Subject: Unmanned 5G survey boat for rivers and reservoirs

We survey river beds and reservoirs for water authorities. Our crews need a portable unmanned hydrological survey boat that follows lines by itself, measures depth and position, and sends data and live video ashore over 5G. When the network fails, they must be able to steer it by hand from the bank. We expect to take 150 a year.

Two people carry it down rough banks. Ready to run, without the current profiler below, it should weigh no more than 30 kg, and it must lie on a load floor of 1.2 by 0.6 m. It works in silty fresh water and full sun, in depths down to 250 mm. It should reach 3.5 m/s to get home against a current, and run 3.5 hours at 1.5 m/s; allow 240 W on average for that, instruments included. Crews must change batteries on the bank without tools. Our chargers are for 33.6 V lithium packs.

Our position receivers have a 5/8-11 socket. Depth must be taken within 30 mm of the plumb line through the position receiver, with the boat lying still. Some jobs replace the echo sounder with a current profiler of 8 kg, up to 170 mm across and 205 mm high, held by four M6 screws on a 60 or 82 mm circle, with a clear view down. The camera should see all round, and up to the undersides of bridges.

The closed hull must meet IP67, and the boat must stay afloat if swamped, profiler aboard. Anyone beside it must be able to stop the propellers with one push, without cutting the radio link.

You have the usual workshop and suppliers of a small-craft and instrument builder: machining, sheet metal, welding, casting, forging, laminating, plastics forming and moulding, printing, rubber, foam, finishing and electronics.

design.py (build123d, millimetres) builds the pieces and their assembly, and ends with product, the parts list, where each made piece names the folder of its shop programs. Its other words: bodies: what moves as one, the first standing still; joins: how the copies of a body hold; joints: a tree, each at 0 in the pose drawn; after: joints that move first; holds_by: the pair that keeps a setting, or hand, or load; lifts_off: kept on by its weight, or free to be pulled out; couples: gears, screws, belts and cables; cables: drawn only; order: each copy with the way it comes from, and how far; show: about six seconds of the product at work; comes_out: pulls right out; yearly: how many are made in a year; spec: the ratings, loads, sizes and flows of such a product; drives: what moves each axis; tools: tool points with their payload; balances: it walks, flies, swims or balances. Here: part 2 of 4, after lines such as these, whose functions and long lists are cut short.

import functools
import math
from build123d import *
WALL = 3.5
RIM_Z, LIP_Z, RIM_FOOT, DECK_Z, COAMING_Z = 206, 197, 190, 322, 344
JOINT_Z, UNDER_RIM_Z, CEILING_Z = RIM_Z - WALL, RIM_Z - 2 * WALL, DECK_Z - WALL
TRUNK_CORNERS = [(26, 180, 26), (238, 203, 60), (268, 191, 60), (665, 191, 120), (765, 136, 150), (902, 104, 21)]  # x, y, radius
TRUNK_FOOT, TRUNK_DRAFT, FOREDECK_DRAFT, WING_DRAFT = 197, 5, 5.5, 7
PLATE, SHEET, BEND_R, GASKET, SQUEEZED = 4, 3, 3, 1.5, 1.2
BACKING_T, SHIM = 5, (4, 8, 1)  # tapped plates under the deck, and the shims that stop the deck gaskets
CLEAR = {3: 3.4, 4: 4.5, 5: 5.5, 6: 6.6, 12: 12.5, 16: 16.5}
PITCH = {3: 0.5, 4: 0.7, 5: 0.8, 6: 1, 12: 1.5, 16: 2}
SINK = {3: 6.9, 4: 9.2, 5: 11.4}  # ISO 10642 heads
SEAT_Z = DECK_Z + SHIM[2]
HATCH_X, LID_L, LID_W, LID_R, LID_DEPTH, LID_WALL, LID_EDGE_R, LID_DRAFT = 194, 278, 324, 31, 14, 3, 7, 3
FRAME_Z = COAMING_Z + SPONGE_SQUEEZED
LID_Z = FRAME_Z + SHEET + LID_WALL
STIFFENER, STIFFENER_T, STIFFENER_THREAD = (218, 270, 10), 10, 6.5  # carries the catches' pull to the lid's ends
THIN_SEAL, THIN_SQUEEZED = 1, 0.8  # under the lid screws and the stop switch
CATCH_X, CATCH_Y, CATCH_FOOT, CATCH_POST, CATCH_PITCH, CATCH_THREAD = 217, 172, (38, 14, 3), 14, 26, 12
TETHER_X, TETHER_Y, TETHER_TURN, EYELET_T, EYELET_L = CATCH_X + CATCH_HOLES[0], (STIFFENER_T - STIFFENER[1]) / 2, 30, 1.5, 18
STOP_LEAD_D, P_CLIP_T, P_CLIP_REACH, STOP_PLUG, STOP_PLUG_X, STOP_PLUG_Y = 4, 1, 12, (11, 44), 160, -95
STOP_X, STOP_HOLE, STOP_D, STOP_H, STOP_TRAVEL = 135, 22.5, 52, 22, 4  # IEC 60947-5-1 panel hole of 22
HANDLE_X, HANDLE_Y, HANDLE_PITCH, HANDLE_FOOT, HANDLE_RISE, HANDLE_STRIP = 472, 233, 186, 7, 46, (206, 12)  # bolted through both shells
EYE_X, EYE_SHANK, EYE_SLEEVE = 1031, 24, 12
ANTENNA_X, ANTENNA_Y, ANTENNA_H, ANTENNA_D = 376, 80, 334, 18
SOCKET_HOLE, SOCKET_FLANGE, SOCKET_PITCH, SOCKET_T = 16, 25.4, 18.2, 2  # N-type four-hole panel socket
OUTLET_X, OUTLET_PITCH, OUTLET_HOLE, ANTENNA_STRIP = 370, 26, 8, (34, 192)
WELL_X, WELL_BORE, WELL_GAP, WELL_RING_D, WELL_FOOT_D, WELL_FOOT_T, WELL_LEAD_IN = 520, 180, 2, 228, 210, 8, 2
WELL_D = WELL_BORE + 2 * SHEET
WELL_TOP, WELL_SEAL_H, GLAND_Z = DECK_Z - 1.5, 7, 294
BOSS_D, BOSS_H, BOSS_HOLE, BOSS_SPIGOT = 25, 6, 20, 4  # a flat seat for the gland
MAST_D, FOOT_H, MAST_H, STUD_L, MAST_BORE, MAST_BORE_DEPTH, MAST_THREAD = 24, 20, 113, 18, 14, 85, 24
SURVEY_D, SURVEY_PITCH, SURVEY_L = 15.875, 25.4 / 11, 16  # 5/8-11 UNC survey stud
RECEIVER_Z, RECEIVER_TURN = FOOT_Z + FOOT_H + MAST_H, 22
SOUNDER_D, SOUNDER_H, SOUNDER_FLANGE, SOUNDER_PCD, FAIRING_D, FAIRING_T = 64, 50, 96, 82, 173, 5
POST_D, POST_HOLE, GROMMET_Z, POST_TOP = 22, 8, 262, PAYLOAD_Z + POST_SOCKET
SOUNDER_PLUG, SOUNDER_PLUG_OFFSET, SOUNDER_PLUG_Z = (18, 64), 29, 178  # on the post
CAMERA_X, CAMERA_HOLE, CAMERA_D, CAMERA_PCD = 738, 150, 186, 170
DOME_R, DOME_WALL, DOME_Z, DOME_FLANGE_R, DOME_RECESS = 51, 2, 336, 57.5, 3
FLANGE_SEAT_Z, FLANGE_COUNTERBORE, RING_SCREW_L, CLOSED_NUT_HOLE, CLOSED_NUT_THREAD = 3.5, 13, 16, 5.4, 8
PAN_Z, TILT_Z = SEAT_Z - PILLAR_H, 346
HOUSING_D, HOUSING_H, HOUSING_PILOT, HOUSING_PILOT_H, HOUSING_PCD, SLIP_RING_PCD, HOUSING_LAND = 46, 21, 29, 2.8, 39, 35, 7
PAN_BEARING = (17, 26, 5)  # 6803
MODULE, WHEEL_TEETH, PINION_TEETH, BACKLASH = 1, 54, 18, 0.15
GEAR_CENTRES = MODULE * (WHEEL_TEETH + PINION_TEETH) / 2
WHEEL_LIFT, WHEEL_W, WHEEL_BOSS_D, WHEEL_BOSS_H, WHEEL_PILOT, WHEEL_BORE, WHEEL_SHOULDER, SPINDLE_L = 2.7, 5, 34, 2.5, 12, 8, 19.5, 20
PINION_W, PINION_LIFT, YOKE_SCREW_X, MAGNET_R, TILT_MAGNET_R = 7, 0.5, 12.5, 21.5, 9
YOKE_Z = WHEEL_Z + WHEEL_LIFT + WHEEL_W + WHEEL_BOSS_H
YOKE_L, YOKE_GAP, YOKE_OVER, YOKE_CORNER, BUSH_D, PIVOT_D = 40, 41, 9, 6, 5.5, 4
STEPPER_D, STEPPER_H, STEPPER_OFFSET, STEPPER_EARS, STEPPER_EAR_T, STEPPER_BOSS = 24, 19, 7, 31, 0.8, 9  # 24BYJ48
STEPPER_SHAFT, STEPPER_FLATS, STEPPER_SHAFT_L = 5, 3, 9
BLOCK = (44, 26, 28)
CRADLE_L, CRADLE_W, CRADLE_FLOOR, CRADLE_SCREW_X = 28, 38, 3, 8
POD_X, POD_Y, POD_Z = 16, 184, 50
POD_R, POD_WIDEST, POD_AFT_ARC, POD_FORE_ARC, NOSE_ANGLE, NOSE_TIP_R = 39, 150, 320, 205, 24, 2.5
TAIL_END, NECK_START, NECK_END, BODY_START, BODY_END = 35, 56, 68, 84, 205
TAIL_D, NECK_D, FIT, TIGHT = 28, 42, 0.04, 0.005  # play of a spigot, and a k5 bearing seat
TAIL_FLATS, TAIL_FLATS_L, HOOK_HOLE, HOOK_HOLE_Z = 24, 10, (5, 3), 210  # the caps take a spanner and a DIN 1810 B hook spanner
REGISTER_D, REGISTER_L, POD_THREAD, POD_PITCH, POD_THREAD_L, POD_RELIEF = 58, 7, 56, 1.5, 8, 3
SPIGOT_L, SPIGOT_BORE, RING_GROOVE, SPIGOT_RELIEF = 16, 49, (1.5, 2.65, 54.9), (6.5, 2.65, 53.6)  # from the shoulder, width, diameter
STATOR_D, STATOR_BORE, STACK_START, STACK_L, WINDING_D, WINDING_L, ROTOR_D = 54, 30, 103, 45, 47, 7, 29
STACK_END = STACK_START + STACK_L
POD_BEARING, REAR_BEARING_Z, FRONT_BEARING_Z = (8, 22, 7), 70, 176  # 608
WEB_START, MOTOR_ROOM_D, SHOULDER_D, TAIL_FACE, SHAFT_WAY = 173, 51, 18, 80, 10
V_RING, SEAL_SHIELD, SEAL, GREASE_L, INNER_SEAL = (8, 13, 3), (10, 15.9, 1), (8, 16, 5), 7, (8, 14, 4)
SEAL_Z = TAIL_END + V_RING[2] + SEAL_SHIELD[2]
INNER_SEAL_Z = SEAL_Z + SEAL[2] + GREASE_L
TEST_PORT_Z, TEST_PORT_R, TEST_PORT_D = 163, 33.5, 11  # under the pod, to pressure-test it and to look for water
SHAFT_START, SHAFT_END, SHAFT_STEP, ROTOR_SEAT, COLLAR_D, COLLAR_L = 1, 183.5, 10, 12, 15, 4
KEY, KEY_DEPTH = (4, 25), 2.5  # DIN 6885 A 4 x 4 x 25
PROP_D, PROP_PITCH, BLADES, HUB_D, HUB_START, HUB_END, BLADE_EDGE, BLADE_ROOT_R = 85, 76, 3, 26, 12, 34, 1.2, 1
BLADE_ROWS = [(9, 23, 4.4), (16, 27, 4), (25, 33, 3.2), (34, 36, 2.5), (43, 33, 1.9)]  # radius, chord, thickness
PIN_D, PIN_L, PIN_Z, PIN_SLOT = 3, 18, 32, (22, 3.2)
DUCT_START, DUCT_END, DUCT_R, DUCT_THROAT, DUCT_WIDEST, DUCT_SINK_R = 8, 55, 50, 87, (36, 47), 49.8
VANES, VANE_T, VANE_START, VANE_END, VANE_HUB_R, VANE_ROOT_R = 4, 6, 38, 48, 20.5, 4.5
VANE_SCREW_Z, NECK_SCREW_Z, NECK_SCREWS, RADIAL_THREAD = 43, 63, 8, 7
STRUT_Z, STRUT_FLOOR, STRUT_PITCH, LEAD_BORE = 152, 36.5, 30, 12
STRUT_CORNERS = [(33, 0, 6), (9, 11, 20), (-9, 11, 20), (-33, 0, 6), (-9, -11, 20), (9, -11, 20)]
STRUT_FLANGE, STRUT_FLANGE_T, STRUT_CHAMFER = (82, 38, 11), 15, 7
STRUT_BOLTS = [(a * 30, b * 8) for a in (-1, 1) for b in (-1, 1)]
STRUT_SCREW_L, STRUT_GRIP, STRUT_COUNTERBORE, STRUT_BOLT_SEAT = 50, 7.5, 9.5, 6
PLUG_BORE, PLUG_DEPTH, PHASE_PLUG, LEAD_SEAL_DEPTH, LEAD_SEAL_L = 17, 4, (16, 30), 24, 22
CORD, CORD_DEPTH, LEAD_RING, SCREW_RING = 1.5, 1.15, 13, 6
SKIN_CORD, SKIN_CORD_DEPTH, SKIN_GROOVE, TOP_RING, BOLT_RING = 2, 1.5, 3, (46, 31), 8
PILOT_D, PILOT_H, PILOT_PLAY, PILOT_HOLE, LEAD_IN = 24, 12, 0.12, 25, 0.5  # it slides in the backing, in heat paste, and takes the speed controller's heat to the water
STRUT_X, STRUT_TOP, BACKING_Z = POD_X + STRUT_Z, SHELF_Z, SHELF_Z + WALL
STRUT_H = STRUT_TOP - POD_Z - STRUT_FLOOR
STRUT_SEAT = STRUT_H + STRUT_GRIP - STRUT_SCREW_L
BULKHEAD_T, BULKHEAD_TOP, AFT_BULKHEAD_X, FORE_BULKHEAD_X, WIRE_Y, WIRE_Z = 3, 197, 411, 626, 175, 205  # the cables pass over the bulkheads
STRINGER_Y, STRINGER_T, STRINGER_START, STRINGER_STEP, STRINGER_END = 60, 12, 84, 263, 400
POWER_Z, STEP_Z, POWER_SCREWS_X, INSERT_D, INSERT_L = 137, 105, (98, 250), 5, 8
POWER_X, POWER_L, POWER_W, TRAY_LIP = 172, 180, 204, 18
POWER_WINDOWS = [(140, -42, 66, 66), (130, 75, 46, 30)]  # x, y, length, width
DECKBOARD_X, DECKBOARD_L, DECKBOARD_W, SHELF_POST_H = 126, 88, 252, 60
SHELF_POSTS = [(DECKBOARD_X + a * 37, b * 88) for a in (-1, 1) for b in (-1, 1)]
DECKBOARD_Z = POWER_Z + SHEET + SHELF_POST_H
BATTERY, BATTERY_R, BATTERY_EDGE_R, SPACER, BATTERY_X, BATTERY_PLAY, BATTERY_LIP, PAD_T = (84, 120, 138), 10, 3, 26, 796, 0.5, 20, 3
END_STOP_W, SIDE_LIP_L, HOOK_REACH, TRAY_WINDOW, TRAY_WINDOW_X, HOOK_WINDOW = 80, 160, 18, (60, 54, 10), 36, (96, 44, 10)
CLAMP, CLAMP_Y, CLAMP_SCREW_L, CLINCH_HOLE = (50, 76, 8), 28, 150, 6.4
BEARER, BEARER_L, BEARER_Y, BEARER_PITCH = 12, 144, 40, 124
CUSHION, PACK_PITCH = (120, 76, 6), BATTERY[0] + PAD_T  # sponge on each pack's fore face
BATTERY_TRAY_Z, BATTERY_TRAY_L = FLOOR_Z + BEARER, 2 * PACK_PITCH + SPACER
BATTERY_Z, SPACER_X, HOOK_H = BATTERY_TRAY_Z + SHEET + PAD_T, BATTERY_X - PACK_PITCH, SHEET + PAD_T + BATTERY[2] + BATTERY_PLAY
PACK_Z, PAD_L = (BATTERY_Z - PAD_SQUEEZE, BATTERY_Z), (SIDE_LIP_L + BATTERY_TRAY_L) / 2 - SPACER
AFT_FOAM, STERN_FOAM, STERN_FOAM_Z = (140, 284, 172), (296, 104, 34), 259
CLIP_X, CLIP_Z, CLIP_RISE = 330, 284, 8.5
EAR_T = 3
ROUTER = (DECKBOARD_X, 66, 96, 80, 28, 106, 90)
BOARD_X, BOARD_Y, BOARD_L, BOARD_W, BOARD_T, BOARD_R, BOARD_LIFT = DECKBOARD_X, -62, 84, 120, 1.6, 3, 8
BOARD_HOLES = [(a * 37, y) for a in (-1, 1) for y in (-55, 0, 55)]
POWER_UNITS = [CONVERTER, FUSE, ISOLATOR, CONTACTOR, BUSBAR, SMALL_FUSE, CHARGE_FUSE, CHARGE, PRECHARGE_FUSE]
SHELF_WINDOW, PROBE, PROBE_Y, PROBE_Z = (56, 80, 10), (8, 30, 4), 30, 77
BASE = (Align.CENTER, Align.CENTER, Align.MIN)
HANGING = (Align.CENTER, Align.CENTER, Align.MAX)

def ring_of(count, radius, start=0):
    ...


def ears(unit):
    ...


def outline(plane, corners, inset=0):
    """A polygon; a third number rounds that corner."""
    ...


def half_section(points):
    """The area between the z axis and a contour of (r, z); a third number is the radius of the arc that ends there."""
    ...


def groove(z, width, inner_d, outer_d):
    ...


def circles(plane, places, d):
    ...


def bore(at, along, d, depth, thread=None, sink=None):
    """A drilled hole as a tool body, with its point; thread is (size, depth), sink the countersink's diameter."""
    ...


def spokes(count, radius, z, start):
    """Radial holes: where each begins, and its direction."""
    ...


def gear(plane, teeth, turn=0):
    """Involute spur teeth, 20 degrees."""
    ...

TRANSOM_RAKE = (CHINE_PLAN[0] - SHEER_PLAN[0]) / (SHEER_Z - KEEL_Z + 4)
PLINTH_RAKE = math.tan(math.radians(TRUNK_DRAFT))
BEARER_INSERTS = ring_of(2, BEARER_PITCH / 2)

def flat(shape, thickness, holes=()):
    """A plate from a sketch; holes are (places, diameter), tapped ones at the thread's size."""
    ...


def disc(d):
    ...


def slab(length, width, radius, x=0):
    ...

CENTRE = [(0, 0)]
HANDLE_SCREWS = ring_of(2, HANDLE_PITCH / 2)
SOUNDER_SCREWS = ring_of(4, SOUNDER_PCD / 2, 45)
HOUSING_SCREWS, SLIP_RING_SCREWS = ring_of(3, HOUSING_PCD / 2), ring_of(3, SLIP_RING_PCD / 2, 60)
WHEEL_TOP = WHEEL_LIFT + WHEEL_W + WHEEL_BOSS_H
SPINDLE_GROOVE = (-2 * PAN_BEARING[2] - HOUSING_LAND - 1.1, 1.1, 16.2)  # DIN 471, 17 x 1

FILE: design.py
SPINDLE_R, SPINDLE_SEAT_R = (PAN_BEARING[0] - FIT / 2) / 2, (PAN_BEARING[0] + TIGHT) / 2
PAN_SPINDLE = [(SPINDLE_R - 0.5, -SPINDLE_L), (SPINDLE_R, 0.5 - SPINDLE_L), (SPINDLE_R, -PAN_BEARING[2] - 1), (SPINDLE_SEAT_R, -PAN_BEARING[2]), (SPINDLE_SEAT_R, 0), (WHEEL_SHOULDER / 2, 0), (WHEEL_SHOULDER / 2, WHEEL_LIFT)]
PAN_BOSS = [(WHEEL_BOSS_D / 2, WHEEL_LIFT + WHEEL_W), (WHEEL_BOSS_D / 2, WHEEL_TOP), (WHEEL_PILOT / 2, WHEEL_TOP), (WHEEL_PILOT / 2, WHEEL_TOP + 1.2), (WHEEL_PILOT / 2 - 0.4, WHEEL_TOP + 1.6)]
YOKE_SCREWS = ring_of(2, YOKE_SCREW_X)
MAGNET = (4, 2)


def make_pan_wheel():
    with BuildPart() as wheel:
        revolve(half_section(PAN_SPINDLE), Axis.Z)
        extrude(gear(Plane.XY.offset(WHEEL_LIFT), WHEEL_TEETH), amount=WHEEL_W, dir=(0, 0, 1))
        revolve(half_section(PAN_BOSS), Axis.Z)
        revolve(groove(*SPINDLE_GROOVE, WHEEL_SHOULDER), Axis.Z, mode=Mode.SUBTRACT)
        Hole(WHEEL_BORE / 2)
        with Locations(*YOKE_SCREWS):
            Hole(1.5)  # M3
        with Locations((0, MAGNET_R)):
            Hole(MAGNET[0] / 2 + 0.05)
    return wheel.part


PINION_SLOT = (STEPPER_SHAFT + FIT, STEPPER_FLATS + FIT)  # the flats drive it, retaining compound keeps it on


def make_pan_pinion():
    with BuildPart() as pinion:
        extrude(gear(Plane.XY, PINION_TEETH), amount=PINION_W, dir=(0, 0, 1))
        Box(*PINION_SLOT, PINION_W, align=BASE, mode=Mode.SUBTRACT)
    return pinion.part


YOKE_AXIS = TILT_Z - YOKE_Z
YOKE_H = YOKE_AXIS + YOKE_OVER
TILT_MOTOR_SCREWS = [(s * STEPPER_EARS / 2, YOKE_AXIS - STEPPER_OFFSET) for s in (-1, 1)]


def channel(length, gap, height):
    """A bent U, open upward, with its underside at z = 0."""
    with BuildPart(mode=Mode.PRIVATE) as bent:
        for half, floor, radius, mode in ((gap / 2 + SHEET, 0, BEND_R + SHEET, Mode.ADD), (gap / 2, SHEET, BEND_R, Mode.SUBTRACT)):
            extrude(outline(Plane.YZ, [(-half, floor, radius), (half, floor, radius), (half, height), (-half, height)]), amount=length / 2, both=True, mode=mode)
    return bent.part


def make_yoke():
    with BuildPart() as yoke:
        add(channel(YOKE_L, YOKE_GAP, YOKE_H))
        fillet(yoke.edges().filter_by(Axis.Y).group_by(Axis.Z)[-1], YOKE_CORNER)
        for places, d in ((CENTRE, WHEEL_PILOT + 0.2), (YOKE_SCREWS, CLEAR[3])):
            extrude(circles(Plane.XY, places, d), amount=SHEET, mode=Mode.SUBTRACT)
        for places, d, side in (([(0, YOKE_AXIS)], BUSH_D, -1), ([(0, YOKE_AXIS)], STEPPER_BOSS + 0.2, 1), (TILT_MOTOR_SCREWS, 3, 1)):
            extrude(circles(Plane.XZ, places, d), amount=YOKE_GAP, dir=(0, side, 0), mode=Mode.SUBTRACT)
    return yoke.part


CRADLE_SCREWS = ring_of(2, CRADLE_SCREW_X)
CRADLE_PLAY, GLUE_PLAY = 0.2, 0.15


def make_camera_cradle():
    drop = BLOCK[2] / 2 + CRADLE_FLOOR
    with BuildPart() as cradle:
        with BuildSketch(Plane.XZ):
            Circle(CRADLE_L / 2)
            Rectangle(CRADLE_L, drop, align=(Align.CENTER, Align.MAX))
        extrude(amount=CRADLE_W / 2, both=True)
        Box(CRADLE_L, BLOCK[1] + 2 * CRADLE_PLAY, BLOCK[2], mode=Mode.SUBTRACT)
        with Locations(*CRADLE_SCREWS):
            Hole(CLEAR[3] / 2)
        with BuildSketch(Plane.XZ):
            Rectangle(STEPPER_FLATS + GLUE_PLAY, STEPPER_SHAFT + GLUE_PLAY)
        extrude(amount=-CRADLE_W, mode=Mode.SUBTRACT)
        extrude(circles(Plane.XZ, CENTRE, PIVOT_D + GLUE_PLAY), amount=CRADLE_W, mode=Mode.SUBTRACT)
        extrude(circles(Plane.XZ.offset(CRADLE_W / 2), [(0, -TILT_MAGNET_R)], MAGNET[0] + 0.2), amount=-MAGNET[1], mode=Mode.SUBTRACT)
    return cradle.part


# ================================================================ pods
def pod_r(z):
    arc = POD_AFT_ARC if z < POD_WIDEST else POD_FORE_ARC
    return POD_R - arc + math.sqrt(arc**2 - (z - POD_WIDEST) ** 2)


def spigot(shoulder, way):
    """Register and thread of a cap, from its shoulder."""
    r = (REGISTER_D - FIT) / 2
    return [(x, shoulder + way * z) for x, z in ((r, 0), (r, SPIGOT_RELIEF[0] - 0.7), (POD_THREAD / 2, SPIGOT_RELIEF[0] + 1), (POD_THREAD / 2, SPIGOT_L - 1), (POD_THREAD / 2 - 1, SPIGOT_L))]


def spigot_grooves(shoulder, way):
    return [(shoulder + way * z - width * (way < 0), width, d) for z, width, d in (RING_GROOVE, SPIGOT_RELIEF)]


def socket(face, way):
    """The body's mouth for a cap: lead-in, register, thread and relief."""
    r, thread, end = REGISTER_D / 2, POD_THREAD / 2, REGISTER_L + POD_THREAD_L
    return [(x, face + way * z) for x, z in ((r + 0.7, 0), (r, 1.5), (r, REGISTER_L), (thread, REGISTER_L), (thread, end), (thread + 0.2, end), (thread + 0.2, end + POD_RELIEF))]


SOCKET_L = REGISTER_L + POD_THREAD_L + POD_RELIEF
BEARING_R, FRONT_LIP, WEB_END = POD_BEARING[1] / 2, FRONT_BEARING_Z - 0.3, BODY_END - SOCKET_L
FRONT_CLIP = (FRONT_BEARING_Z + POD_BEARING[2] + 0.9, 1.1, 23)  # DIN 472, 22 x 1, behind a wave washer
POD_BODY = [(pod_r(BODY_START), BODY_START), (POD_R, POD_WIDEST, -POD_AFT_ARC), (pod_r(BODY_END), BODY_END, -POD_FORE_ARC)]
MOTOR_ROOM = [((STATOR_D + FIT) / 2, BODY_START + SOCKET_L), ((STATOR_D + FIT) / 2, STACK_END), (MOTOR_ROOM_D / 2, STACK_END), (MOTOR_ROOM_D / 2, WEB_START), (SHOULDER_D / 2, WEB_START)]
FRONT_SEAT = [(SHOULDER_D / 2, FRONT_LIP), (BEARING_R, FRONT_LIP), (BEARING_R, WEB_END - 0.4), (BEARING_R + 0.4, WEB_END)]
STRUT_SCREWS = ring_of(2, STRUT_PITCH / 2)
POCKET_PLAY = 0.1
TEST_PORT = Plane((0, -TEST_PORT_R, TEST_PORT_Z), (1, 0, 0), (0, -1, 0))


def make_pod_body():
    floor = Plane((0, STRUT_FLOOR, STRUT_Z), (0, 0, 1), (0, 1, 0))
    with BuildPart() as body:
        revolve(half_section(POD_BODY), Axis.Z)
        revolve(half_section(socket(BODY_START, 1) + MOTOR_ROOM + FRONT_SEAT + socket(BODY_END, -1)[::-1]), Axis.Z, mode=Mode.SUBTRACT)
        revolve(groove(*FRONT_CLIP[:2], SHOULDER_D, FRONT_CLIP[2]), Axis.Z, mode=Mode.SUBTRACT)
        extrude(outline(floor, STRUT_CORNERS, -POCKET_PLAY), amount=POD_R, dir=(0, 1, 0), mode=Mode.SUBTRACT)
        for places, d in ((CENTRE, LEAD_BORE), (STRUT_SCREWS, 5)):
            extrude(circles(floor, places, d), amount=-15, mode=Mode.SUBTRACT)
        for d, depth in ((TEST_PORT_D, 15), (5, -15)):  # M5
            extrude(circles(TEST_PORT, CENTRE, d), amount=depth, mode=Mode.SUBTRACT)
    return body.part


NOSE_SIN, NOSE_COS = math.sin(math.radians(NOSE_ANGLE)), math.cos(math.radians(NOSE_ANGLE))
CONE_START = POD_WIDEST + POD_FORE_ARC * NOSE_SIN
CONE_END = CONE_START + (pod_r(CONE_START) - NOSE_TIP_R * NOSE_COS) * NOSE_COS / NOSE_SIN
NOSE_END = CONE_END + NOSE_TIP_R * (1 - NOSE_SIN)
NOSE = [(pod_r(BODY_END), BODY_END), (pod_r(CONE_START), CONE_START, -POD_FORE_ARC), (NOSE_TIP_R * NOSE_COS, CONE_END), (0, NOSE_END, -NOSE_TIP_R)]
NOSE_BORE = [(SPIGOT_BORE / 2, BODY_END - SPIGOT_L), (SPIGOT_BORE / 2, BODY_END + 2), (12.5, BODY_END + 38)]
HOOK_PLACE = spokes(1, pod_r(HOOK_HOLE_Z), HOOK_HOLE_Z, 270)[0]


def make_pod_nose():
    with BuildPart() as nose:
        revolve(half_section(spigot(BODY_END, -1)[::-1] + NOSE), Axis.Z)
        for sizes in spigot_grooves(BODY_END, -1):
            revolve(groove(*sizes, REGISTER_D), Axis.Z, mode=Mode.SUBTRACT)
        revolve(half_section(NOSE_BORE), Axis.Z, mode=Mode.SUBTRACT)
        add(bore(*HOOK_PLACE, *HOOK_HOLE), mode=Mode.SUBTRACT)
    return nose.part


NECK_R = (NECK_D - FIT) / 2
TAIL = [(TAIL_D / 2 - 1, TAIL_END), (TAIL_D / 2, TAIL_END + 1), (TAIL_D / 2, NECK_START), (NECK_R - 0.5, NECK_START), (NECK_R, NECK_START + 0.5), (NECK_R, NECK_END), (pod_r(NECK_END), NECK_END), (pod_r(BODY_START), BODY_START, -POD_AFT_ARC)]
SEAL_END, INNER_SEAL_END = SEAL_Z + SEAL[2], INNER_SEAL_Z + INNER_SEAL[2]
SEAL_SEAT = [(SEAL[1] / 2 + 0.3, TAIL_END), (SEAL[1] / 2, TAIL_END + LEAD_IN), (SEAL[1] / 2, SEAL_END), (INNER_SEAL[1] / 2 + 0.3, SEAL_END), (INNER_SEAL[1] / 2, SEAL_END + LEAD_IN),
             (INNER_SEAL[1] / 2, INNER_SEAL_END), (SHAFT_WAY / 2, INNER_SEAL_END)]
TAIL_ROOM = [(SHAFT_WAY / 2, REAR_BEARING_Z - 3), (SHOULDER_D / 2, REAR_BEARING_Z - 3), (SHOULDER_D / 2, REAR_BEARING_Z), (BEARING_R, REAR_BEARING_Z), (BEARING_R, TAIL_FACE - 0.5), (BEARING_R + 0.5, TAIL_FACE), (18, TAIL_FACE), (SPIGOT_BORE / 2, TAIL_FACE + 8), (SPIGOT_BORE / 2, BODY_START + SPIGOT_L)]
BORE_CLIP = (REAR_BEARING_Z + POD_BEARING[2], 1.1, 23)  # DIN 472, 22 x 1


def make_pod_tail():
    with BuildPart() as tail:
        revolve(half_section(TAIL + spigot(BODY_START, 1)), Axis.Z)
        for sizes in spigot_grooves(BODY_START, 1):
            revolve(groove(*sizes, REGISTER_D), Axis.Z, mode=Mode.SUBTRACT)
        revolve(half_section(SEAL_SEAT + TAIL_ROOM), Axis.Z, mode=Mode.SUBTRACT)
        revolve(groove(*BORE_CLIP[:2], SHOULDER_D, BORE_CLIP[2]), Axis.Z, mode=Mode.SUBTRACT)
        with Locations((0, 0, TAIL_END)), GridLocations(1, TAIL_FLATS + TAIL_D, 1, 2):
            Box(TAIL_D, TAIL_D, TAIL_FLATS_L, align=BASE, mode=Mode.SUBTRACT)
        for at, along in spokes(NECK_SCREWS, NECK_R, NECK_SCREW_Z, 180 / NECK_SCREWS):
            add(bore(at, along, 3 - PITCH[3], RADIAL_THREAD + 2, (3, RADIAL_THREAD)), mode=Mode.SUBTRACT)
    return tail.part


JOURNAL_R, PROP_SEAT_R, NUT_END, REAR_SHOULDER = (POD_BEARING[0] + TIGHT) / 2, (POD_BEARING[0] - FIT) / 2, HUB_START + 1, REAR_BEARING_Z + POD_BEARING[2]
SHAFT_AFT = [(2.3, SHAFT_START), (3, SHAFT_START + 0.7), (3, NUT_END), (PROP_SEAT_R - 0.5, NUT_END), (PROP_SEAT_R, NUT_END + 1.5), (PROP_SEAT_R, REAR_BEARING_Z - 0.7), (JOURNAL_R, REAR_BEARING_Z - 0.2), (JOURNAL_R, REAR_SHOULDER), (SHAFT_STEP / 2, REAR_SHOULDER), (SHAFT_STEP / 2, STACK_START - COLLAR_L), (COLLAR_D / 2, STACK_START - COLLAR_L)]
ROTOR_SEAT_R = (ROTOR_SEAT - FIT) / 2
SHAFT_FORE = [(COLLAR_D / 2, STACK_START), (ROTOR_SEAT_R, STACK_START), (ROTOR_SEAT_R, STACK_END), (SHAFT_STEP / 2, STACK_END + 2), (SHAFT_STEP / 2, FRONT_BEARING_Z), (JOURNAL_R, FRONT_BEARING_Z), (JOURNAL_R, SHAFT_END - 0.5), (JOURNAL_R - 0.5, SHAFT_END)]
SHAFT_CLIP, NUT_RELIEF = (REAR_BEARING_Z - 0.9, 0.9, 7.6), (NUT_END - 2, 2, 4.6)  # DIN 471, 8 x 0.8
KEY_Z = STACK_START + STACK_L / 2


def make_propeller_shaft():
    with BuildPart() as shaft:
        revolve(half_section(SHAFT_AFT + SHAFT_FORE), Axis.Z)
        for sizes in (SHAFT_CLIP, NUT_RELIEF):
            revolve(groove(*sizes, SHAFT_STEP), Axis.Z, mode=Mode.SUBTRACT)
        with BuildSketch(Plane((0, ROTOR_SEAT / 2 - KEY_DEPTH, KEY_Z), (0, 0, 1), (0, 1, 0))):
            SlotOverall(KEY[1], KEY[0])
        extrude(amount=KEY[0], mode=Mode.SUBTRACT)
        extrude(circles(Plane.XZ, [(0, PIN_Z)], PIN_D), amount=SHAFT_STEP, both=True, mode=Mode.SUBTRACT)
    return shaft.part


VANE_HUB = [(VANE_HUB_R, VANE_END), (pod_r(NECK_END), NECK_SCREW_Z - 5), (pod_r(NECK_END), NECK_END)]
VANE_HUB_BORE = [(TAIL_D / 2 + 0.25, VANE_START), (TAIL_D / 2 + 0.25, NECK_START - 0.5), (NECK_D / 2, NECK_START - 0.5), (NECK_D / 2, NECK_END - 0.5), (NECK_D / 2 + 0.5, NECK_END)]
VANE_R, NECK_SINK_R = DUCT_THROAT / 2 - 0.05, pod_r(NECK_END) - 0.2


def vane_star():
    with BuildSketch() as star:
        for turn in range(45, 180, 360 // VANES):
            Rectangle(DUCT_THROAT + 2, VANE_T, rotation=turn)
        Circle(VANE_R, mode=Mode.INTERSECT)
        Circle(VANE_HUB_R)
        fillet(star.vertices().filter_by(lambda v: abs(math.hypot(v.X, v.Y) - VANE_HUB_R) < 0.01 and abs(v.Y) > 1), VANE_ROOT_R)
    return star.sketch


def make_vane_hub():
    with BuildPart() as hub:
        extrude(Plane.XY.offset(VANE_START) * vane_star(), amount=VANE_END - VANE_START, dir=(0, 0, 1))
        revolve(half_section(VANE_HUB), Axis.Z)
        revolve(half_section(VANE_HUB_BORE), Axis.Z, mode=Mode.SUBTRACT)
        for at, along in spokes(VANES, VANE_R, VANE_SCREW_Z, 45):
            add(bore(at, along, 3 - PITCH[3], RADIAL_THREAD + 2, (3, RADIAL_THREAD)), mode=Mode.SUBTRACT)
        for at, along in spokes(NECK_SCREWS, NECK_SINK_R, NECK_SCREW_Z, 180 / NECK_SCREWS):
            add(bore(at, along, CLEAR[3], 9, sink=SINK[3]), mode=Mode.SUBTRACT)
    return hub.part


DUCT = [(DUCT_R - 4, DUCT_START), (DUCT_R, DUCT_WIDEST[0], -100), (DUCT_R, DUCT_WIDEST[1]), (DUCT_R - 2, DUCT_END, -17)]
DUCT_BORE = [(DUCT_THROAT / 2 + 0.8, DUCT_START), (DUCT_THROAT / 2, HUB_START), (DUCT_THROAT / 2, VANE_END), (DUCT_THROAT / 2 + 3, DUCT_END, 10)]


def make_duct():
    with BuildPart() as duct:
        revolve(half_section(DUCT), Axis.Z)
        revolve(half_section(DUCT_BORE), Axis.Z, mode=Mode.SUBTRACT)
        for at, along in spokes(VANES, DUCT_SINK_R, VANE_SCREW_Z, 45):
            add(bore(at, along, CLEAR[3], 9, sink=SINK[3]), mode=Mode.SUBTRACT)
    return duct.part


BLADE_Z = (HUB_START + HUB_END) / 2


def blade_section(r, chord, thickness):
    """A flat face at the pitch angle and an arched back."""
    pitch = math.atan2(PROP_PITCH, 2 * math.pi * r)
    y, z = chord / 2 * math.cos(pitch), chord / 2 * math.sin(pitch)
    arch = thickness - BLADE_EDGE * math.cos(pitch)
    with BuildSketch(Plane((r, 0, BLADE_Z - BLADE_EDGE / 2), (0, 1, 0), (1, 0, 0))) as section:
        with BuildLine():
            Polyline((-y, BLADE_EDGE - z), (-y, -z), (y, z), (y, BLADE_EDGE + z))
            SagittaArc((y, BLADE_EDGE + z), (-y, BLADE_EDGE - z), -arch)
        make_face()
    return section.sketch


@functools.cache
def propeller_casting():
    with BuildPart(mode=Mode.PRIVATE) as blade:
        loft([blade_section(*row) for row in BLADE_ROWS])
        Cylinder(PROP_D / 2, DUCT_END, align=BASE, mode=Mode.INTERSECT)
    with BuildPart(mode=Mode.PRIVATE) as casting:
        with Locations((0, 0, BLADE_Z)):
            Cylinder(HUB_D / 2, HUB_END - HUB_START)
        with PolarLocations(0, BLADES):
            add(blade.part)
        roots = casting.edges().filter_by(lambda e: abs(math.hypot((e @ 0.5).X, (e @ 0.5).Y) - HUB_D / 2) < 0.01 and HUB_START + 0.1 < (e @ 0.5).Z < HUB_END - 0.1)
        fillet([e for e in roots if e.geom_type != GeomType.LINE or e.length < 2], BLADE_ROOT_R)
    return casting.part


def make_starboard_propeller():
    with BuildPart() as propeller:
        add(propeller_casting())
        Hole(POD_BEARING[0] / 2, DUCT_END)
        with BuildSketch(Plane.XY.offset(PIN_Z - PIN_D / 2)):
            SlotOverall(*PIN_SLOT, rotation=90)
        extrude(amount=2 * PIN_D, mode=Mode.SUBTRACT)
    return propeller.part


def make_port_propeller():
    with BuildPart() as propeller:
        add(mirror(make_starboard_propeller(), Plane.XZ, mode=Mode.PRIVATE))
    return propeller.part


FOOT_RINGS = [(CENTRE, LEAD_RING), (STRUT_SCREWS, SCREW_RING)]


def make_strut():
    with BuildPart() as strut:
        extrude(slab(*STRUT_FLANGE), amount=-STRUT_FLANGE_T)
        chamfer(strut.edges().group_by(Axis.Z)[0], STRUT_CHAMFER)
        extrude(outline(Plane.XY, STRUT_CORNERS), amount=STRUT_H, dir=(0, 0, -1))
        Cylinder((PILOT_D - PILOT_PLAY) / 2, PILOT_H, align=BASE)
        chamfer(strut.edges().group_by(Axis.Z)[-1], LEAD_IN)
        with Locations((0, 0, PILOT_H)):
            CounterBoreHole(LEAD_BORE / 2, PLUG_BORE / 2, PILOT_H + PLUG_DEPTH)
            with Locations(*STRUT_SCREWS):
                CounterBoreHole(CLEAR[5] / 2, STRUT_COUNTERBORE / 2, PILOT_H + STRUT_SEAT)
        with Locations(*STRUT_BOLTS):
            Hole(CLEAR[5] / 2)
        extrude(circles(Plane.XY.offset(-STRUT_BOLT_SEAT), STRUT_BOLTS, STRUT_COUNTERBORE), amount=-STRUT_FLANGE_T, mode=Mode.SUBTRACT)
        with BuildSketch():
            SlotOverall(*[size + SKIN_GROOVE for size in TOP_RING])
            SlotOverall(*[size - SKIN_GROOVE for size in TOP_RING], mode=Mode.SUBTRACT)
        extrude(amount=-SKIN_CORD_DEPTH, mode=Mode.SUBTRACT)
        for places, ring in FOOT_RINGS:
            extrude(circles(Plane.XY.offset(-STRUT_H), places, ring + 2 * CORD), amount=CORD_DEPTH, mode=Mode.SUBTRACT)
    return strut.part


# ================================================================ trays and board
def from_middle(places, x):
    return [(a - x, b) for a, b in places]

POWER_MOUNTS = [(x, s * STRINGER_Y) for x in POWER_SCREWS_X for s in (-1, 1)]
BATTERY_MOUNTS = [(x, s * BEARER_Y) for x, _ in BEARER_INSERTS for s in (-1, 1)]
UNIT_SCREWS = [place for unit in POWER_UNITS for place in ears(unit)]
BOARD_POSTS = [(BOARD_X + x, BOARD_Y + y) for x, y in BOARD_HOLES]
BATTERY_GAP = BATTERY[1] + 2 * BATTERY_PLAY
CLAMP_SCREWS = ring_of(2, CLAMP_Y, 90)
HOOK_WINDOW_Z = (HOOK_H + SHEET) / 2


def power_tray_openings():
    with BuildSketch() as openings:
        for x, y, length, width in POWER_WINDOWS:
            with Locations((x - POWER_X, y)):
                RectangleRounded(length, width, 8)
        with Locations(*from_middle(POWER_MOUNTS, POWER_X)):
            Circle(CLEAR[4] / 2)
    return openings.sketch


def make_power_tray():
    with BuildPart() as tray:
        add(channel(POWER_L, POWER_W, TRAY_LIP))
        extrude(power_tray_openings(), amount=SHEET, mode=Mode.SUBTRACT)
        extrude(circles(Plane.XY, from_middle(UNIT_SCREWS + SHELF_POSTS, POWER_X), 3), amount=SHEET, mode=Mode.SUBTRACT)
    return tray.part


def make_electronics_shelf():
    with BuildSketch() as plate:
        RectangleRounded(DECKBOARD_L, DECKBOARD_W, 6)
        with Locations((0, ROUTER[1]), (0, BOARD_Y)):
            RectangleRounded(*SHELF_WINDOW, mode=Mode.SUBTRACT)
    with BuildPart() as shelf:
        add(flat(plate.sketch, SHEET, [(from_middle(ears(ROUTER) + BOARD_POSTS, DECKBOARD_X), 3)]))
        for x, y in from_middle(SHELF_POSTS, DECKBOARD_X):
            add(bore((x, y, SHEET), (0, 0, -1), CLEAR[3], SHEET + 1, sink=SINK[3]), mode=Mode.SUBTRACT)
    return shelf.part


def battery_tray_openings():
    with BuildSketch() as openings:
        with Locations(*ring_of(2, TRAY_WINDOW_X)):
            RectangleRounded(*TRAY_WINDOW)
        with Locations((SPACER_X - BATTERY_X, 0)), Locations(*CLAMP_SCREWS):
            Circle(CLINCH_HOLE / 2)
    return openings.sketch


def make_battery_tray():
    inner, outer, big = BATTERY_TRAY_L / 2, BATTERY_TRAY_L / 2 + SHEET, BEND_R + SHEET
    side_view = [(-outer, BATTERY_LIP), (-outer, 0, big), (outer, 0, big), (outer, HOOK_H + SHEET, big), (inner - HOOK_REACH, HOOK_H + SHEET),
                 (inner - HOOK_REACH, HOOK_H), (inner, HOOK_H, BEND_R), (inner, SHEET, BEND_R), (-inner, SHEET, BEND_R), (-inner, BATTERY_LIP)]
    with BuildPart() as tray:
        add(channel(SIDE_LIP_L, BATTERY_GAP, BATTERY_LIP))
        extrude(outline(Plane.XZ, side_view), amount=END_STOP_W / 2, both=True)
        extrude(Plane((inner, 0, HOOK_WINDOW_Z), (0, 0, 1), (1, 0, 0)) * slab(*HOOK_WINDOW), amount=SHEET, mode=Mode.SUBTRACT)
        extrude(battery_tray_openings(), amount=SHEET, mode=Mode.SUBTRACT)
        for x, y in BATTERY_MOUNTS:
            add(bore((x, y, SHEET), (0, 0, -1), CLEAR[4], SHEET + 1, sink=SINK[4]), mode=Mode.SUBTRACT)
    return tray.part


def make_battery_pad():
    return flat(slab(PAD_L, BATTERY_GAP - 2 * BEND_R, 3, (SIDE_LIP_L - PAD_L) / 2), PAD_T)


def make_pack_cushion():
    return flat(slab(*CUSHION), PAD_T)


def make_battery_clamp():
    return flat(slab(*CLAMP, (CLAMP[0] - SPACER) / 2), SHEET, [(CLAMP_SCREWS, CLEAR[5])])


def make_control_board():
    return flat(slab(BOARD_L, BOARD_W, BOARD_R), BOARD_T, [(BOARD_HOLES, 3.2)])


# ================================================================ bought parts
def turned(points, hole=0):
    with BuildPart() as part:
        revolve(half_section(points), Axis.Z)
        if hole:
            Hole(hole / 2)
    return part.part


def make_ring(bore_d, outside, height):
    return turned([(outside / 2, 0), (outside / 2, height)], bore_d)


def make_screw(head, d, length):
    """ISO 4762 "cap", ISO 7380 "button" or ISO 10642 "sunk"."""
    cap, button, key = {3: (5.5, 5.7, 2), 4: (7, 7.6, 2.5), 5: (8.5, 9.5, 3)}[d]
    top = {"cap": [(d / 2, 0), (cap / 2, 0), (cap / 2, 0.9 * d), (cap / 2 - 0.1 * d, d)],
           "button": [(d / 2, 0), (button / 2, 0), (button / 2, 0.1 * d), (0.4 * d, 0.55 * d, -1.3 * d)],
           "sunk": [(d / 2, -0.62 * d), (1.12 * d, 0)]}[head]
    with BuildPart() as screw:
        revolve(half_section([(0.39 * d, -length), (d / 2, 0.11 * d - length), *top]), Axis.Z)
        with BuildSketch(Plane.XY.offset(top[-1][1])):
            RegularPolygon((key + 0.2 * d * (head == "cap")) / 2, 6, major_radius=False)
        extrude(amount=-0.4 * d, mode=Mode.SUBTRACT)
    return screw.part


def make_nut(d, flats, height, collar=0):
    with BuildPart() as nut:
        with BuildSketch():
            RegularPolygon(flats / 2, 6, major_radius=False)
        extrude(amount=height)
        if collar:
            Cylinder(0.45 * flats, height + collar, align=BASE)
        Hole(d / 2)
    return nut.part


def make_spacer(height, stud):
    """Hexagon spacer M3: a stud below z = 0, tapped from the top."""
    with BuildPart() as spacer:
        with BuildSketch():
            RegularPolygon(2.75, 6, major_radius=False)
        extrude(amount=height)
        Cylinder(1.5, stud, align=HANGING)
        with Locations((0, 0, height)):
            Hole(1.5, min(height - 1, 8))
    return spacer.part


def make_o_ring(bore_d, cord):
    with BuildPart() as ring:
        Torus((bore_d + cord) / 2, cord / 2)
    return ring.part


def make_oval_ring():
    """An O-ring as it lies in the groove on top of the strut."""
    with BuildSketch() as centre_line:
        SlotOverall(*TOP_RING)
    with BuildPart() as ring:
        sweep(circles(Plane.YZ, [(TOP_RING[1] / 2, 0)], SKIN_CORD), centre_line.wire())
    return ring.part


def make_circlip(inside, outside, thickness):
    with BuildPart() as clip:
        add(make_ring(inside, outside, thickness))
        Box(outside, inside / 5, thickness, align=(Align.MIN, Align.CENTER, Align.MIN), mode=Mode.SUBTRACT)
    return clip.part


def make_lip_seal(shaft, outside, width):
    with BuildPart() as seal:
        revolve(outline(Plane.XZ, [(outside / 2, 0), (outside / 2, width), (shaft / 2 + 0.4, width), (shaft / 2 - 0.15, 1), (shaft / 2 + 1.2, 0.4), (shaft / 2 + 1.6, width - 1.4), (outside / 2 - 1.2, width - 1.4), (outside / 2 - 1.2, 0)]), Axis.Z)
    return seal.part


def make_v_ring():
    shaft, lip, width = V_RING
    grip, back = shaft / 2 - 0.15, shaft / 2 + 2
    with BuildPart() as ring:
        revolve(outline(Plane.XZ, [(grip, 0), (back, 0), (back, 1.4), (grip + 1, 1.6), (lip / 2, width - 0.3), (lip / 2 - 0.3, width + 0.15), (grip, 2)]), Axis.Z)
    return ring.part


def make_stator():
    inner, outer, coil = STATOR_BORE / 2, STATOR_D / 2, WINDING_D / 2
    with BuildPart() as stator:
        revolve(half_section([(coil - 3, -WINDING_L), (coil, 3 - WINDING_L, -3), (coil, 0), (outer, 0), (outer, STACK_L), (coil, STACK_L), (coil, STACK_L + WINDING_L - 3), (coil - 3, STACK_L + WINDING_L, -3)]), Axis.Z)
        Hole(inner)
    return stator.part


def make_rotor():
    with BuildPart() as rotor:
        add(make_ring(ROTOR_SEAT, ROTOR_D, STACK_L))
        Box(KEY[0], ROTOR_SEAT / 2 + 1.8, STACK_L, align=(Align.CENTER, Align.MIN, Align.MIN), mode=Mode.SUBTRACT)
    return rotor.part


def make_key():
    with BuildPart() as key:
        with BuildSketch(Plane((0, 0, 0), (0, 0, 1), (0, 1, 0))):
            SlotOverall(KEY[1], KEY[0])
        extrude(amount=KEY[0])
    return key.part


def make_dowel(d, length):
    return turned([(0.4 * d, 0), (d / 2, 0.1 * d), (d / 2, length - 0.1 * d), (0.4 * d, length)])


LEADS = ring_of(3, 2.9, 90)


def make_lead_seal():
    return flat(disc(LEAD_BORE + 1), LEAD_SEAL_L, [(LEADS, 3.5)])


def make_plug_pair(d, length):
    """A round plug in its socket, with the flat that keys them."""
    with BuildPart() as pair:
        Cylinder(d / 2, length, align=BASE)
        revolve(groove(length / 2, 1, d - 2, d + 2), Axis.Z, mode=Mode.SUBTRACT)
        with Locations((1 - d, 0)):
            Box(d, d, length, align=BASE, mode=Mode.SUBTRACT)
    return pair.part


def make_sounder_plug():
    """With the clip that holds it on the post."""
    with BuildPart() as connector:
        with Locations((-SOUNDER_PLUG_OFFSET, 0)):
            add(make_plug_pair(*SOUNDER_PLUG))
        with Locations((0, 0, SOUNDER_PLUG[1] * 0.75)):
            Cylinder(POST_D / 2 + 2, 12)
            Box(SOUNDER_PLUG_OFFSET, 6, 12, align=(Align.MAX, Align.CENTER, Align.CENTER))
            Hole(POST_D / 2)
    return connector.part


def make_stepper():
    """The face at z = 0, the shaft's axis on z, the can toward +x."""
    with BuildPart() as motor:
        with Locations((STEPPER_OFFSET, 0)):
            Cylinder(STEPPER_D / 2, STEPPER_H, align=HANGING)
            with BuildSketch(), Locations((STEPPER_OFFSET, 0)):
                SlotOverall(STEPPER_EARS + 6.5, 6.5, rotation=90)
            extrude(amount=-STEPPER_EAR_T)
        with Locations((STEPPER_OFFSET + STEPPER_D / 2, 0, -2)):
            Box(6, 12, 14, align=HANGING)
        Cylinder(STEPPER_BOSS / 2, 1.5, align=BASE)
        with Locations(*[(STEPPER_OFFSET, s * STEPPER_EARS / 2) for s in (-1, 1)]):
            Hole(1.6)
        Hole(STEPPER_SHAFT / 2 + 0.03, 6)
    return motor.part


def make_stepper_shaft():
    with BuildPart() as shaft:
        with Locations((0, 0, -6)):
            Cylinder(STEPPER_SHAFT / 2, STEPPER_SHAFT_L + 6, align=BASE)
        with Locations(*[(0, s * (STEPPER_FLATS / 2 + 1), 3.5) for s in (-1, 1)]):
            Box(STEPPER_SHAFT, 2, STEPPER_SHAFT_L, align=BASE, mode=Mode.SUBTRACT)
    return shaft.part


SLIP_RING_FLANGE = 2.4


def make_slip_ring():
    with BuildPart() as capsule:
        revolve(half_section([(11, -26), (11, -SLIP_RING_FLANGE), (22, -SLIP_RING_FLANGE), (22, 0)]), Axis.Z)
        with Locations(*SLIP_RING_SCREWS):
            Hole(CLEAR[3] / 2)
        Hole(3.95, 10)
    return capsule.part


def make_camera_block():
    with BuildPart() as camera:
        Box(*BLOCK)
        fillet(camera.edges().filter_by(Axis.X), 2)
        extrude(circles(Plane.YZ.offset(BLOCK[0] / 2), CENTRE, 23), amount=7)
        extrude(circles(Plane.YZ.offset(BLOCK[0] / 2 + 7), CENTRE, 18), amount=-2, mode=Mode.SUBTRACT)
        extrude(circles(Plane.XY.offset(-BLOCK[2] / 2), CRADLE_SCREWS, 3), amount=7, mode=Mode.SUBTRACT)
    return camera.part


def make_dome():
    rise, inner = DOME_Z - SEAT_Z, DOME_R - DOME_WALL
    with BuildPart() as dome:
        revolve(half_section([(DOME_FLANGE_R, DOME_RECESS - DOME_WALL), (DOME_FLANGE_R, DOME_RECESS), (DOME_R, DOME_RECESS), (DOME_R, rise), (0, rise + DOME_R, -DOME_R)]), Axis.Z)
        revolve(half_section([(inner, 0), (inner, rise), (0, rise + inner, -inner)]), Axis.Z, mode=Mode.SUBTRACT)
    return dome.part


def make_box(length, width, height, radius=0):
    with BuildPart() as case:
        Box(length, width, height, align=BASE)
        if radius:
            fillet(case.edges().filter_by(Axis.Z), radius)
    return case.part


def make_unit(sizes, fins=0, knob=0, cover=0):
    """A cased unit with a flat base and two ears, along x, with cooling fins, a knob or a clip-on cover on top."""
    _, _, length, width, height, pitch, _ = sizes
    with BuildPart() as unit:
        extrude(slab(pitch + 8, 10, 3), amount=EAR_T)
        extrude(slab(length, width, 3), amount=height)
        if cover:
            extrude(Plane.XY.offset(height) * slab(length + 1, width + 1, 3.5), amount=-cover)
        with Locations(*ring_of(2, pitch / 2)):
            Hole(CLEAR[3] / 2)
        with Locations((0, 0, height)):
            if fins:
                with GridLocations(1, width / (fins + 1), 1, fins):
                    Box(length, 2, 4, align=HANGING, mode=Mode.SUBTRACT)
            if knob:
                Cylinder(knob / 2, 4, align=BASE)
                Box(knob, 6, 14, align=BASE)
    return unit.part


BATTERY_SOCKET, BATTERY_SOCKET_Y = (22, 11, 10), -42


def make_battery():
    with BuildPart() as pack:
        Box(*BATTERY, align=BASE)
        fillet(pack.edges().filter_by(Axis.Z), BATTERY_R)
        fillet(pack.edges().group_by(Axis.Z)[-1], BATTERY_EDGE_R)
        with Locations((0, BATTERY_SOCKET_Y, BATTERY[2])):
            Box(*BATTERY_SOCKET, align=BASE)
        with Locations((0, 0, BATTERY[2])):  # the lifting loop
            Box(16, 64, 24, align=BASE)
            Box(16, 60, 22, align=BASE, mode=Mode.SUBTRACT)
    return pack.part


def make_knob_screw():
    with BuildPart() as screw:
        revolve(half_section([(1.5, -CLAMP_SCREW_L), (2.5, 1 - CLAMP_SCREW_L), (2.5, 0), (6, 0), (6, 7), (12.5, 9), (12.5, 16)]), Axis.Z)
        with PolarLocations(14, 6):
            Cylinder(4, 16, align=BASE, mode=Mode.SUBTRACT)
    return screw.part


def make_cable_clip():
    """A ring along x on a self-adhesive foot."""
    with BuildPart() as clip:
        Box(20, 20, 2, align=BASE)
        for d, mode in ((14, Mode.ADD), (11, Mode.SUBTRACT)):
            extrude(circles(Plane.YZ, [(0, CLIP_RISE)], d), amount=3, both=True, mode=mode)
    return clip.part


def make_p_clip():
    """Its tab lies on z = 0; the loop runs along y."""
    r = STOP_LEAD_D / 2
    with BuildPart() as clip:
        extrude(slab(P_CLIP_REACH + 4.5, 9, 2, (P_CLIP_REACH - 4.5) / 2), amount=P_CLIP_T)
        for d, mode in ((STOP_LEAD_D + 2 * P_CLIP_T, Mode.ADD), (STOP_LEAD_D, Mode.SUBTRACT)):
            extrude(circles(Plane.XZ, [(P_CLIP_REACH, r + P_CLIP_T / 2)], d), amount=4.5, both=True, mode=mode)
        Hole(CLEAR[4] / 2)
    return clip.part


def make_tether_eye():
    """An eyelet with the barrel that is swaged on the rope, toward +x."""
    with BuildPart() as eye:
        Cylinder(4.5, EYELET_T, align=BASE)
        Box(EYELET_L / 2 + 1, 3, EYELET_T, align=(Align.MIN, Align.CENTER, Align.MIN))
        extrude(circles(Plane.YZ.offset(EYELET_L / 2), [(0, 2.2)], 4), amount=EYELET_L / 2)
        Hole(CLEAR[4] / 2)
    return eye.part


def make_ring_screw():
    """With its ring folded down round the head."""
    with BuildPart() as screw:
        revolve(half_section([(1.5, -RING_SCREW_L), (2, 0.5 - RING_SCREW_L), (2, 0), (6, 0), (6, 2.5), (5.5, 3)]), Axis.Z)
        revolve(groove(1.5, 1.5, 7.5, 9), Axis.Z, 180, mode=Mode.SUBTRACT)
    return screw.part


def make_closed_nut():
    shank = (CLOSED_NUT_HOLE + 0.08) / 2
    with BuildPart() as nut:
        revolve(half_section([(shank, -0.9), (shank, 0), (4, 0), (4, 2.5), (3.2, 2.5), (3.2, CLOSED_NUT_THREAD + 2)]), Axis.Z)
        Hole(2, CLOSED_NUT_THREAD)
    return nut.part


def make_fitting(flats, body_d, height, stud, hole=0):
    """A gland, vent or plug: an M12 x 1.5 stud below z = 0, a hexagon and a round body."""
    with BuildPart() as fitting:
        add(make_nut(1, flats, 3.5))
        revolve(half_section([(6, -stud), (6, 3.5), (body_d / 2, 3.5), (body_d / 2, height - 3), (body_d / 2 - 3, height, -3)]), Axis.Z)
        if hole:
            Hole(hole / 2)
    return fitting.part


def make_bow_eye():
    with BuildPart() as eye:
        revolve(half_section([(3, -EYE_SHANK), (3, 0), (7.5, 0), (7.5, 3), (3.5, 7)]), Axis.Z)
        with Locations((0, 0, 22)):
            Torus(14, 3.2, rotation=(90, 0, 0))
    return eye.part


def make_handle():
    end, grip = HANDLE_PITCH / 2 - 20, 60
    with BuildPart() as handle:
        with BuildLine(Plane.XZ):
            arch = ThreePointArc((-end, 17), (0, HANDLE_RISE), (end, 17))
        for start, stop, width, depth in ((0, 1, 18, 7), (0.5 - grip / (2.2 * end), 0.5 + grip / (2.2 * end), 27, 21)):
            path = arch.edge().trim(start, stop)
            with BuildSketch(Plane(path @ 0, (0, 1, 0), path % 0)):
                RectangleRounded(width, depth, depth * 0.45)
            sweep(path=path)
        for side in (-1, 1):
            extrude(slab(42, 12, 5.5, side * (HANDLE_PITCH / 2 - 5)), amount=HANDLE_FOOT)
            extrude(slab(11, 12, 3, side * end), amount=23)
            with BuildSketch(Plane.XZ.offset(side * 13.5)):  # two oval hollows in each side of the grip
                for share in (0.32, 0.68):
                    with Locations(((arch @ share).X, (arch @ share).Z)):
                        SlotOverall(32, 10, rotation=math.degrees(math.asin((arch % share).Z)))
            extrude(amount=2, both=True, mode=Mode.SUBTRACT)
        with Locations(*HANDLE_SCREWS):
            Hole(CLEAR[5] / 2)
    return handle.part


THUMB_L, THUMB_R = 12, 9


def make_thumb_screw():
    with BuildPart() as screw:
        revolve(half_section([(2, -THUMB_L), (2.5, 0.5 - THUMB_L), (2.5, 0), (4.5, 0), (4.5, 1.5), (THUMB_R, 1.5), (THUMB_R, 5.5), (THUMB_R - 1, 6.5)]), Axis.Z)
        with Locations((0, 0, 1.5)), PolarLocations(THUMB_R + 0.3, 16):
            Cylinder(0.9, 5, align=BASE, mode=Mode.SUBTRACT)
    return screw.part


STOP_DEPTH = 42


def make_stop_switch():
    with BuildPart() as switch:
        revolve(half_section([(9.5, -STOP_DEPTH), (9.5, -16), (11, -16), (11, 0), (15, 0), (15, 3), (11, 3), (11, 8)]), Axis.Z)
        with Locations((0, 0, 8)):
            Hole(6.05, 12)
    return switch.part


def make_stop_button():
    r, low = STOP_D / 2, STOP_TRAVEL
    with BuildPart() as button:
        revolve(half_section([(r - 2, low), (r, low + 2, -2), (r - 1, low + STOP_H - 5), (r - 6, low + STOP_H, -5.2)]), Axis.Z)
        with Locations((0, 0, low)):
            Cylinder(16, 8, align=BASE, mode=Mode.SUBTRACT)
        Cylinder(6, low + 9, align=BASE)
    return button.part


def make_antenna_socket():
    with BuildPart() as jack:
        extrude(slab(SOCKET_FLANGE, SOCKET_FLANGE, 3), amount=SOCKET_T)
        revolve(half_section([(3, -18), (3, -12), (7.5, -12), (7.5, 0), (7, 0), (7, 9), (SOCKET_HOLE / 2, 9), (SOCKET_HOLE / 2, 19)]), Axis.Z)
        with GridLocations(SOCKET_PITCH, SOCKET_PITCH, 2, 2):
            Hole(CLEAR[3] / 2)
    return jack.part


FERRULE_TOP, CAP_H = 90, 26


def make_antenna_ferrule():
    r = ANTENNA_D / 2
    with BuildPart() as ferrule:
        revolve(half_section([(r, 10), (r + 0.8, 11), (r + 0.8, 24), (r - 2, 26), (r - 2, 30), (r + 0.7, 32), (r + 0.7, FERRULE_TOP)]), Axis.Z)
        with Locations((0, 0, 10)):
            Cylinder(SOCKET_HOLE / 2, 9, align=BASE, mode=Mode.SUBTRACT)
        for z in (56, 72):
            revolve(groove(z, 1, ANTENNA_D, 2 * ANTENNA_D), Axis.Z, mode=Mode.SUBTRACT)
    return ferrule.part


def make_antenna_rod():
    return turned([(ANTENNA_D / 2, FERRULE_TOP), (ANTENNA_D / 2, ANTENNA_H - CAP_H)])


def make_antenna_cap():
    return turned([(ANTENNA_D / 2 + 0.5, ANTENNA_H - CAP_H), (ANTENNA_D / 2 + 0.5, ANTENNA_H - 1), (ANTENNA_D / 2 - 0.5, ANTENNA_H)])


OUTLET_H = 20


def make_deck_connector():
    with BuildPart() as outlet:
        extrude(slab(18, OUTLET_PITCH + 9, 4), amount=3)
        extrude(slab(18, 17, 4), amount=OUTLET_H)
        with Locations(*ring_of(2, OUTLET_PITCH / 2, 90)):
            Hole(CLEAR[3] / 2)
    return outlet.part


BUMPER_Z, RADOME_Z, RECEIVER_R, DISPLAY = 43, 58, 79, (50, 32, 7)
RECEIVER_PLUG, RECEIVER_PORT = (-14, -25), (3, -29)


def make_receiver_base():
    with BuildPart() as base:
        revolve(half_section([(48, 0), (55, 6, -7), (61, 24), (RECEIVER_R - 2, BUMPER_Z, 48)]), Axis.Z)
        with BuildSketch(Plane.XZ.offset(51)), Locations((0, 21)):
            RectangleRounded(*DISPLAY)
        extrude(amount=30, mode=Mode.SUBTRACT)
        Cylinder(SURVEY_D / 2, SURVEY_L + 4, align=BASE, mode=Mode.SUBTRACT)
    return base.part


def make_receiver_panel():
    with BuildPart() as panel:
        with BuildSketch(Plane.XZ.offset(51)), Locations((0, 21)):
            RectangleRounded(DISPLAY[0] - 1, DISPLAY[1] - 1, DISPLAY[2])
        extrude(amount=1.5)
        extrude(circles(Plane.XZ.offset(52.5), [(17, 27), (17, 15)], 8), amount=1)
    return panel.part


def make_receiver_bumper():
    return turned([(RECEIVER_R - 2, BUMPER_Z), (RECEIVER_R, BUMPER_Z + 2), (RECEIVER_R, RADOME_Z - 1), (RECEIVER_R - 1, RADOME_Z)])


def make_receiver_radome():
    return turned([(RECEIVER_R - 2, RADOME_Z), (62, RADOME_Z + 20), (54, RADOME_Z + 24, -11), (0, RADOME_Z + 27, -490)])


def make_receiver_plug():
    return turned([(2.5, -24), (4, -19), (4, -10), (4.8, -10), (4.8, -3), (4, -3), (4, 0)])


def make_sounder():
    r, flange = SOUNDER_D / 2, SOUNDER_FLANGE / 2
    with BuildPart() as sounder:
        revolve(half_section([(r - 2, 0), (r, 2), (r, FAIRING_T), (flange, FAIRING_T), (flange, 2 * FAIRING_T), (r, 2 * FAIRING_T), (r, SOUNDER_H - 6), (r - 6, SOUNDER_H), (8, SOUNDER_H), (8, SOUNDER_H + STUD_L)]), Axis.Z)
        with Locations(*SOUNDER_SCREWS):
            Hole(2)
    return sounder.part


# ================================================================ places
SIDES = (-1, 1)  # starboard, port
FLIP = Rot(180, 0, 0)
SINK_DROP = {d: SINK[d] / 2 - 1.12 * d for d in SINK}
LID_BEDDED = (GASKET - SHIM[2]) / 2
PODS = [Plane.YZ.offset(POD_X).location * Pos(s * POD_Y, POD_Z) for s in SIDES]
STRUTS = [Pos(STRUT_X, s * POD_Y, STRUT_TOP) for s in SIDES]
BACKINGS = [Pos(STRUT_X, s * POD_Y, BACKING_Z) * Rot(0, 0, 90 - 90 * s) for s in SIDES]
CATCHES = [Pos(CATCH_X, s * CATCH_Y, DECK_Z) for s in SIDES]
HANDLES = [Pos(HANDLE_X, s * HANDLE_Y, RIM_Z) for s in SIDES]
ANTENNAS = [Pos(ANTENNA_X, s * ANTENNA_Y, DECK_Z) for s in SIDES]
STRINGERS = [Pos(0, s * STRINGER_Y + STRINGER_T / 2) * Plane.XZ.location for s in SIDES]
WELL, CAMERA, STOP = Pos(WELL_X, 0), Pos(CAMERA_X, 0), Pos(STOP_X, 0, LID_Z + THIN_SQUEEZED)
RECEIVER = Pos(WELL_X, 0, RECEIVER_Z) * Rot(0, 0, RECEIVER_TURN)
TILT = Pos(CAMERA_X, 0, TILT_Z)
PAN_MOTOR = Pos(CAMERA_X + GEAR_CENTRES, 0, PAN_Z - SHEET)
PINION = PAN_MOTOR * Rot(0, 0, 180 / PINION_TEETH)
TILT_MOTOR = Plane((CAMERA_X, YOKE_GAP / 2 + SHEET, TILT_Z), (0, 0, -1), (0, -1, 0)).location
GLAND = Plane((WELL_X - WELL_D / 2 - BOSS_H, 0, GLAND_Z), (0, 1, 0), (-1, 0, 0))
CLIPS = [Plane((CLIP_X, s * (TRUNK_CORNERS[2][1] - WALL - PLINTH_RAKE * (CLIP_Z - TRUNK_FOOT)), CLIP_Z), (1, 0, 0), (0, -s, -PLINTH_RAKE)) for s in SIDES]
STERN_WALL = Plane((TRUNK_CORNERS[0][0] + WALL + PLINTH_RAKE * (STERN_FOAM_Z - TRUNK_FOOT), 0, STERN_FOAM_Z), (0, 1, 0), (1, 0, -PLINTH_RAKE))
ANCHOR, LID_EYE = Pos(TETHER_X, -CATCH_Y, CEILING_Z - BACKING_T), Pos(TETHER_X, TETHER_Y, FRAME_Z - STIFFENER_T) * FLIP
STOP_PLUG_Z = LID_Z - LID_WALL - CLIP_RISE
STARBOARD = Rot(90, 0, 0)
SLIP_RING_Z, POWER_TOP, DECKBOARD_TOP = PAN_Z - SHEET - HOUSING_H, POWER_Z + SHEET, DECKBOARD_Z + SHEET
BOARD_Z, ROUTER_TOP = DECKBOARD_TOP + BOARD_LIFT, DECKBOARD_TOP + ROUTER[4]
BACKING_TOP, CLAMP_Z, SIDE_FOAM_X = BACKING_Z + PLATE, PACK_Z[0] + BATTERY[2], FORE_BULKHEAD_X + BULKHEAD_T
AUTOPILOT, RADIO, COMPASS = (DECKBOARD_X, 46, 70, 44, 16), (DECKBOARD_X, 94, 36, 24, 10), (AFT_BULKHEAD_X, 160, 150)
TRANSOM_WALL = 1.06 * WALL / math.hypot(1, TRANSOM_RAKE)


def on_tray(unit, z):
    return Pos(unit[0], unit[1], z) * Rot(0, 0, unit[6])


def spots(places, z, x=0):
    return [Pos(x + a, b, z) for a, b in places]
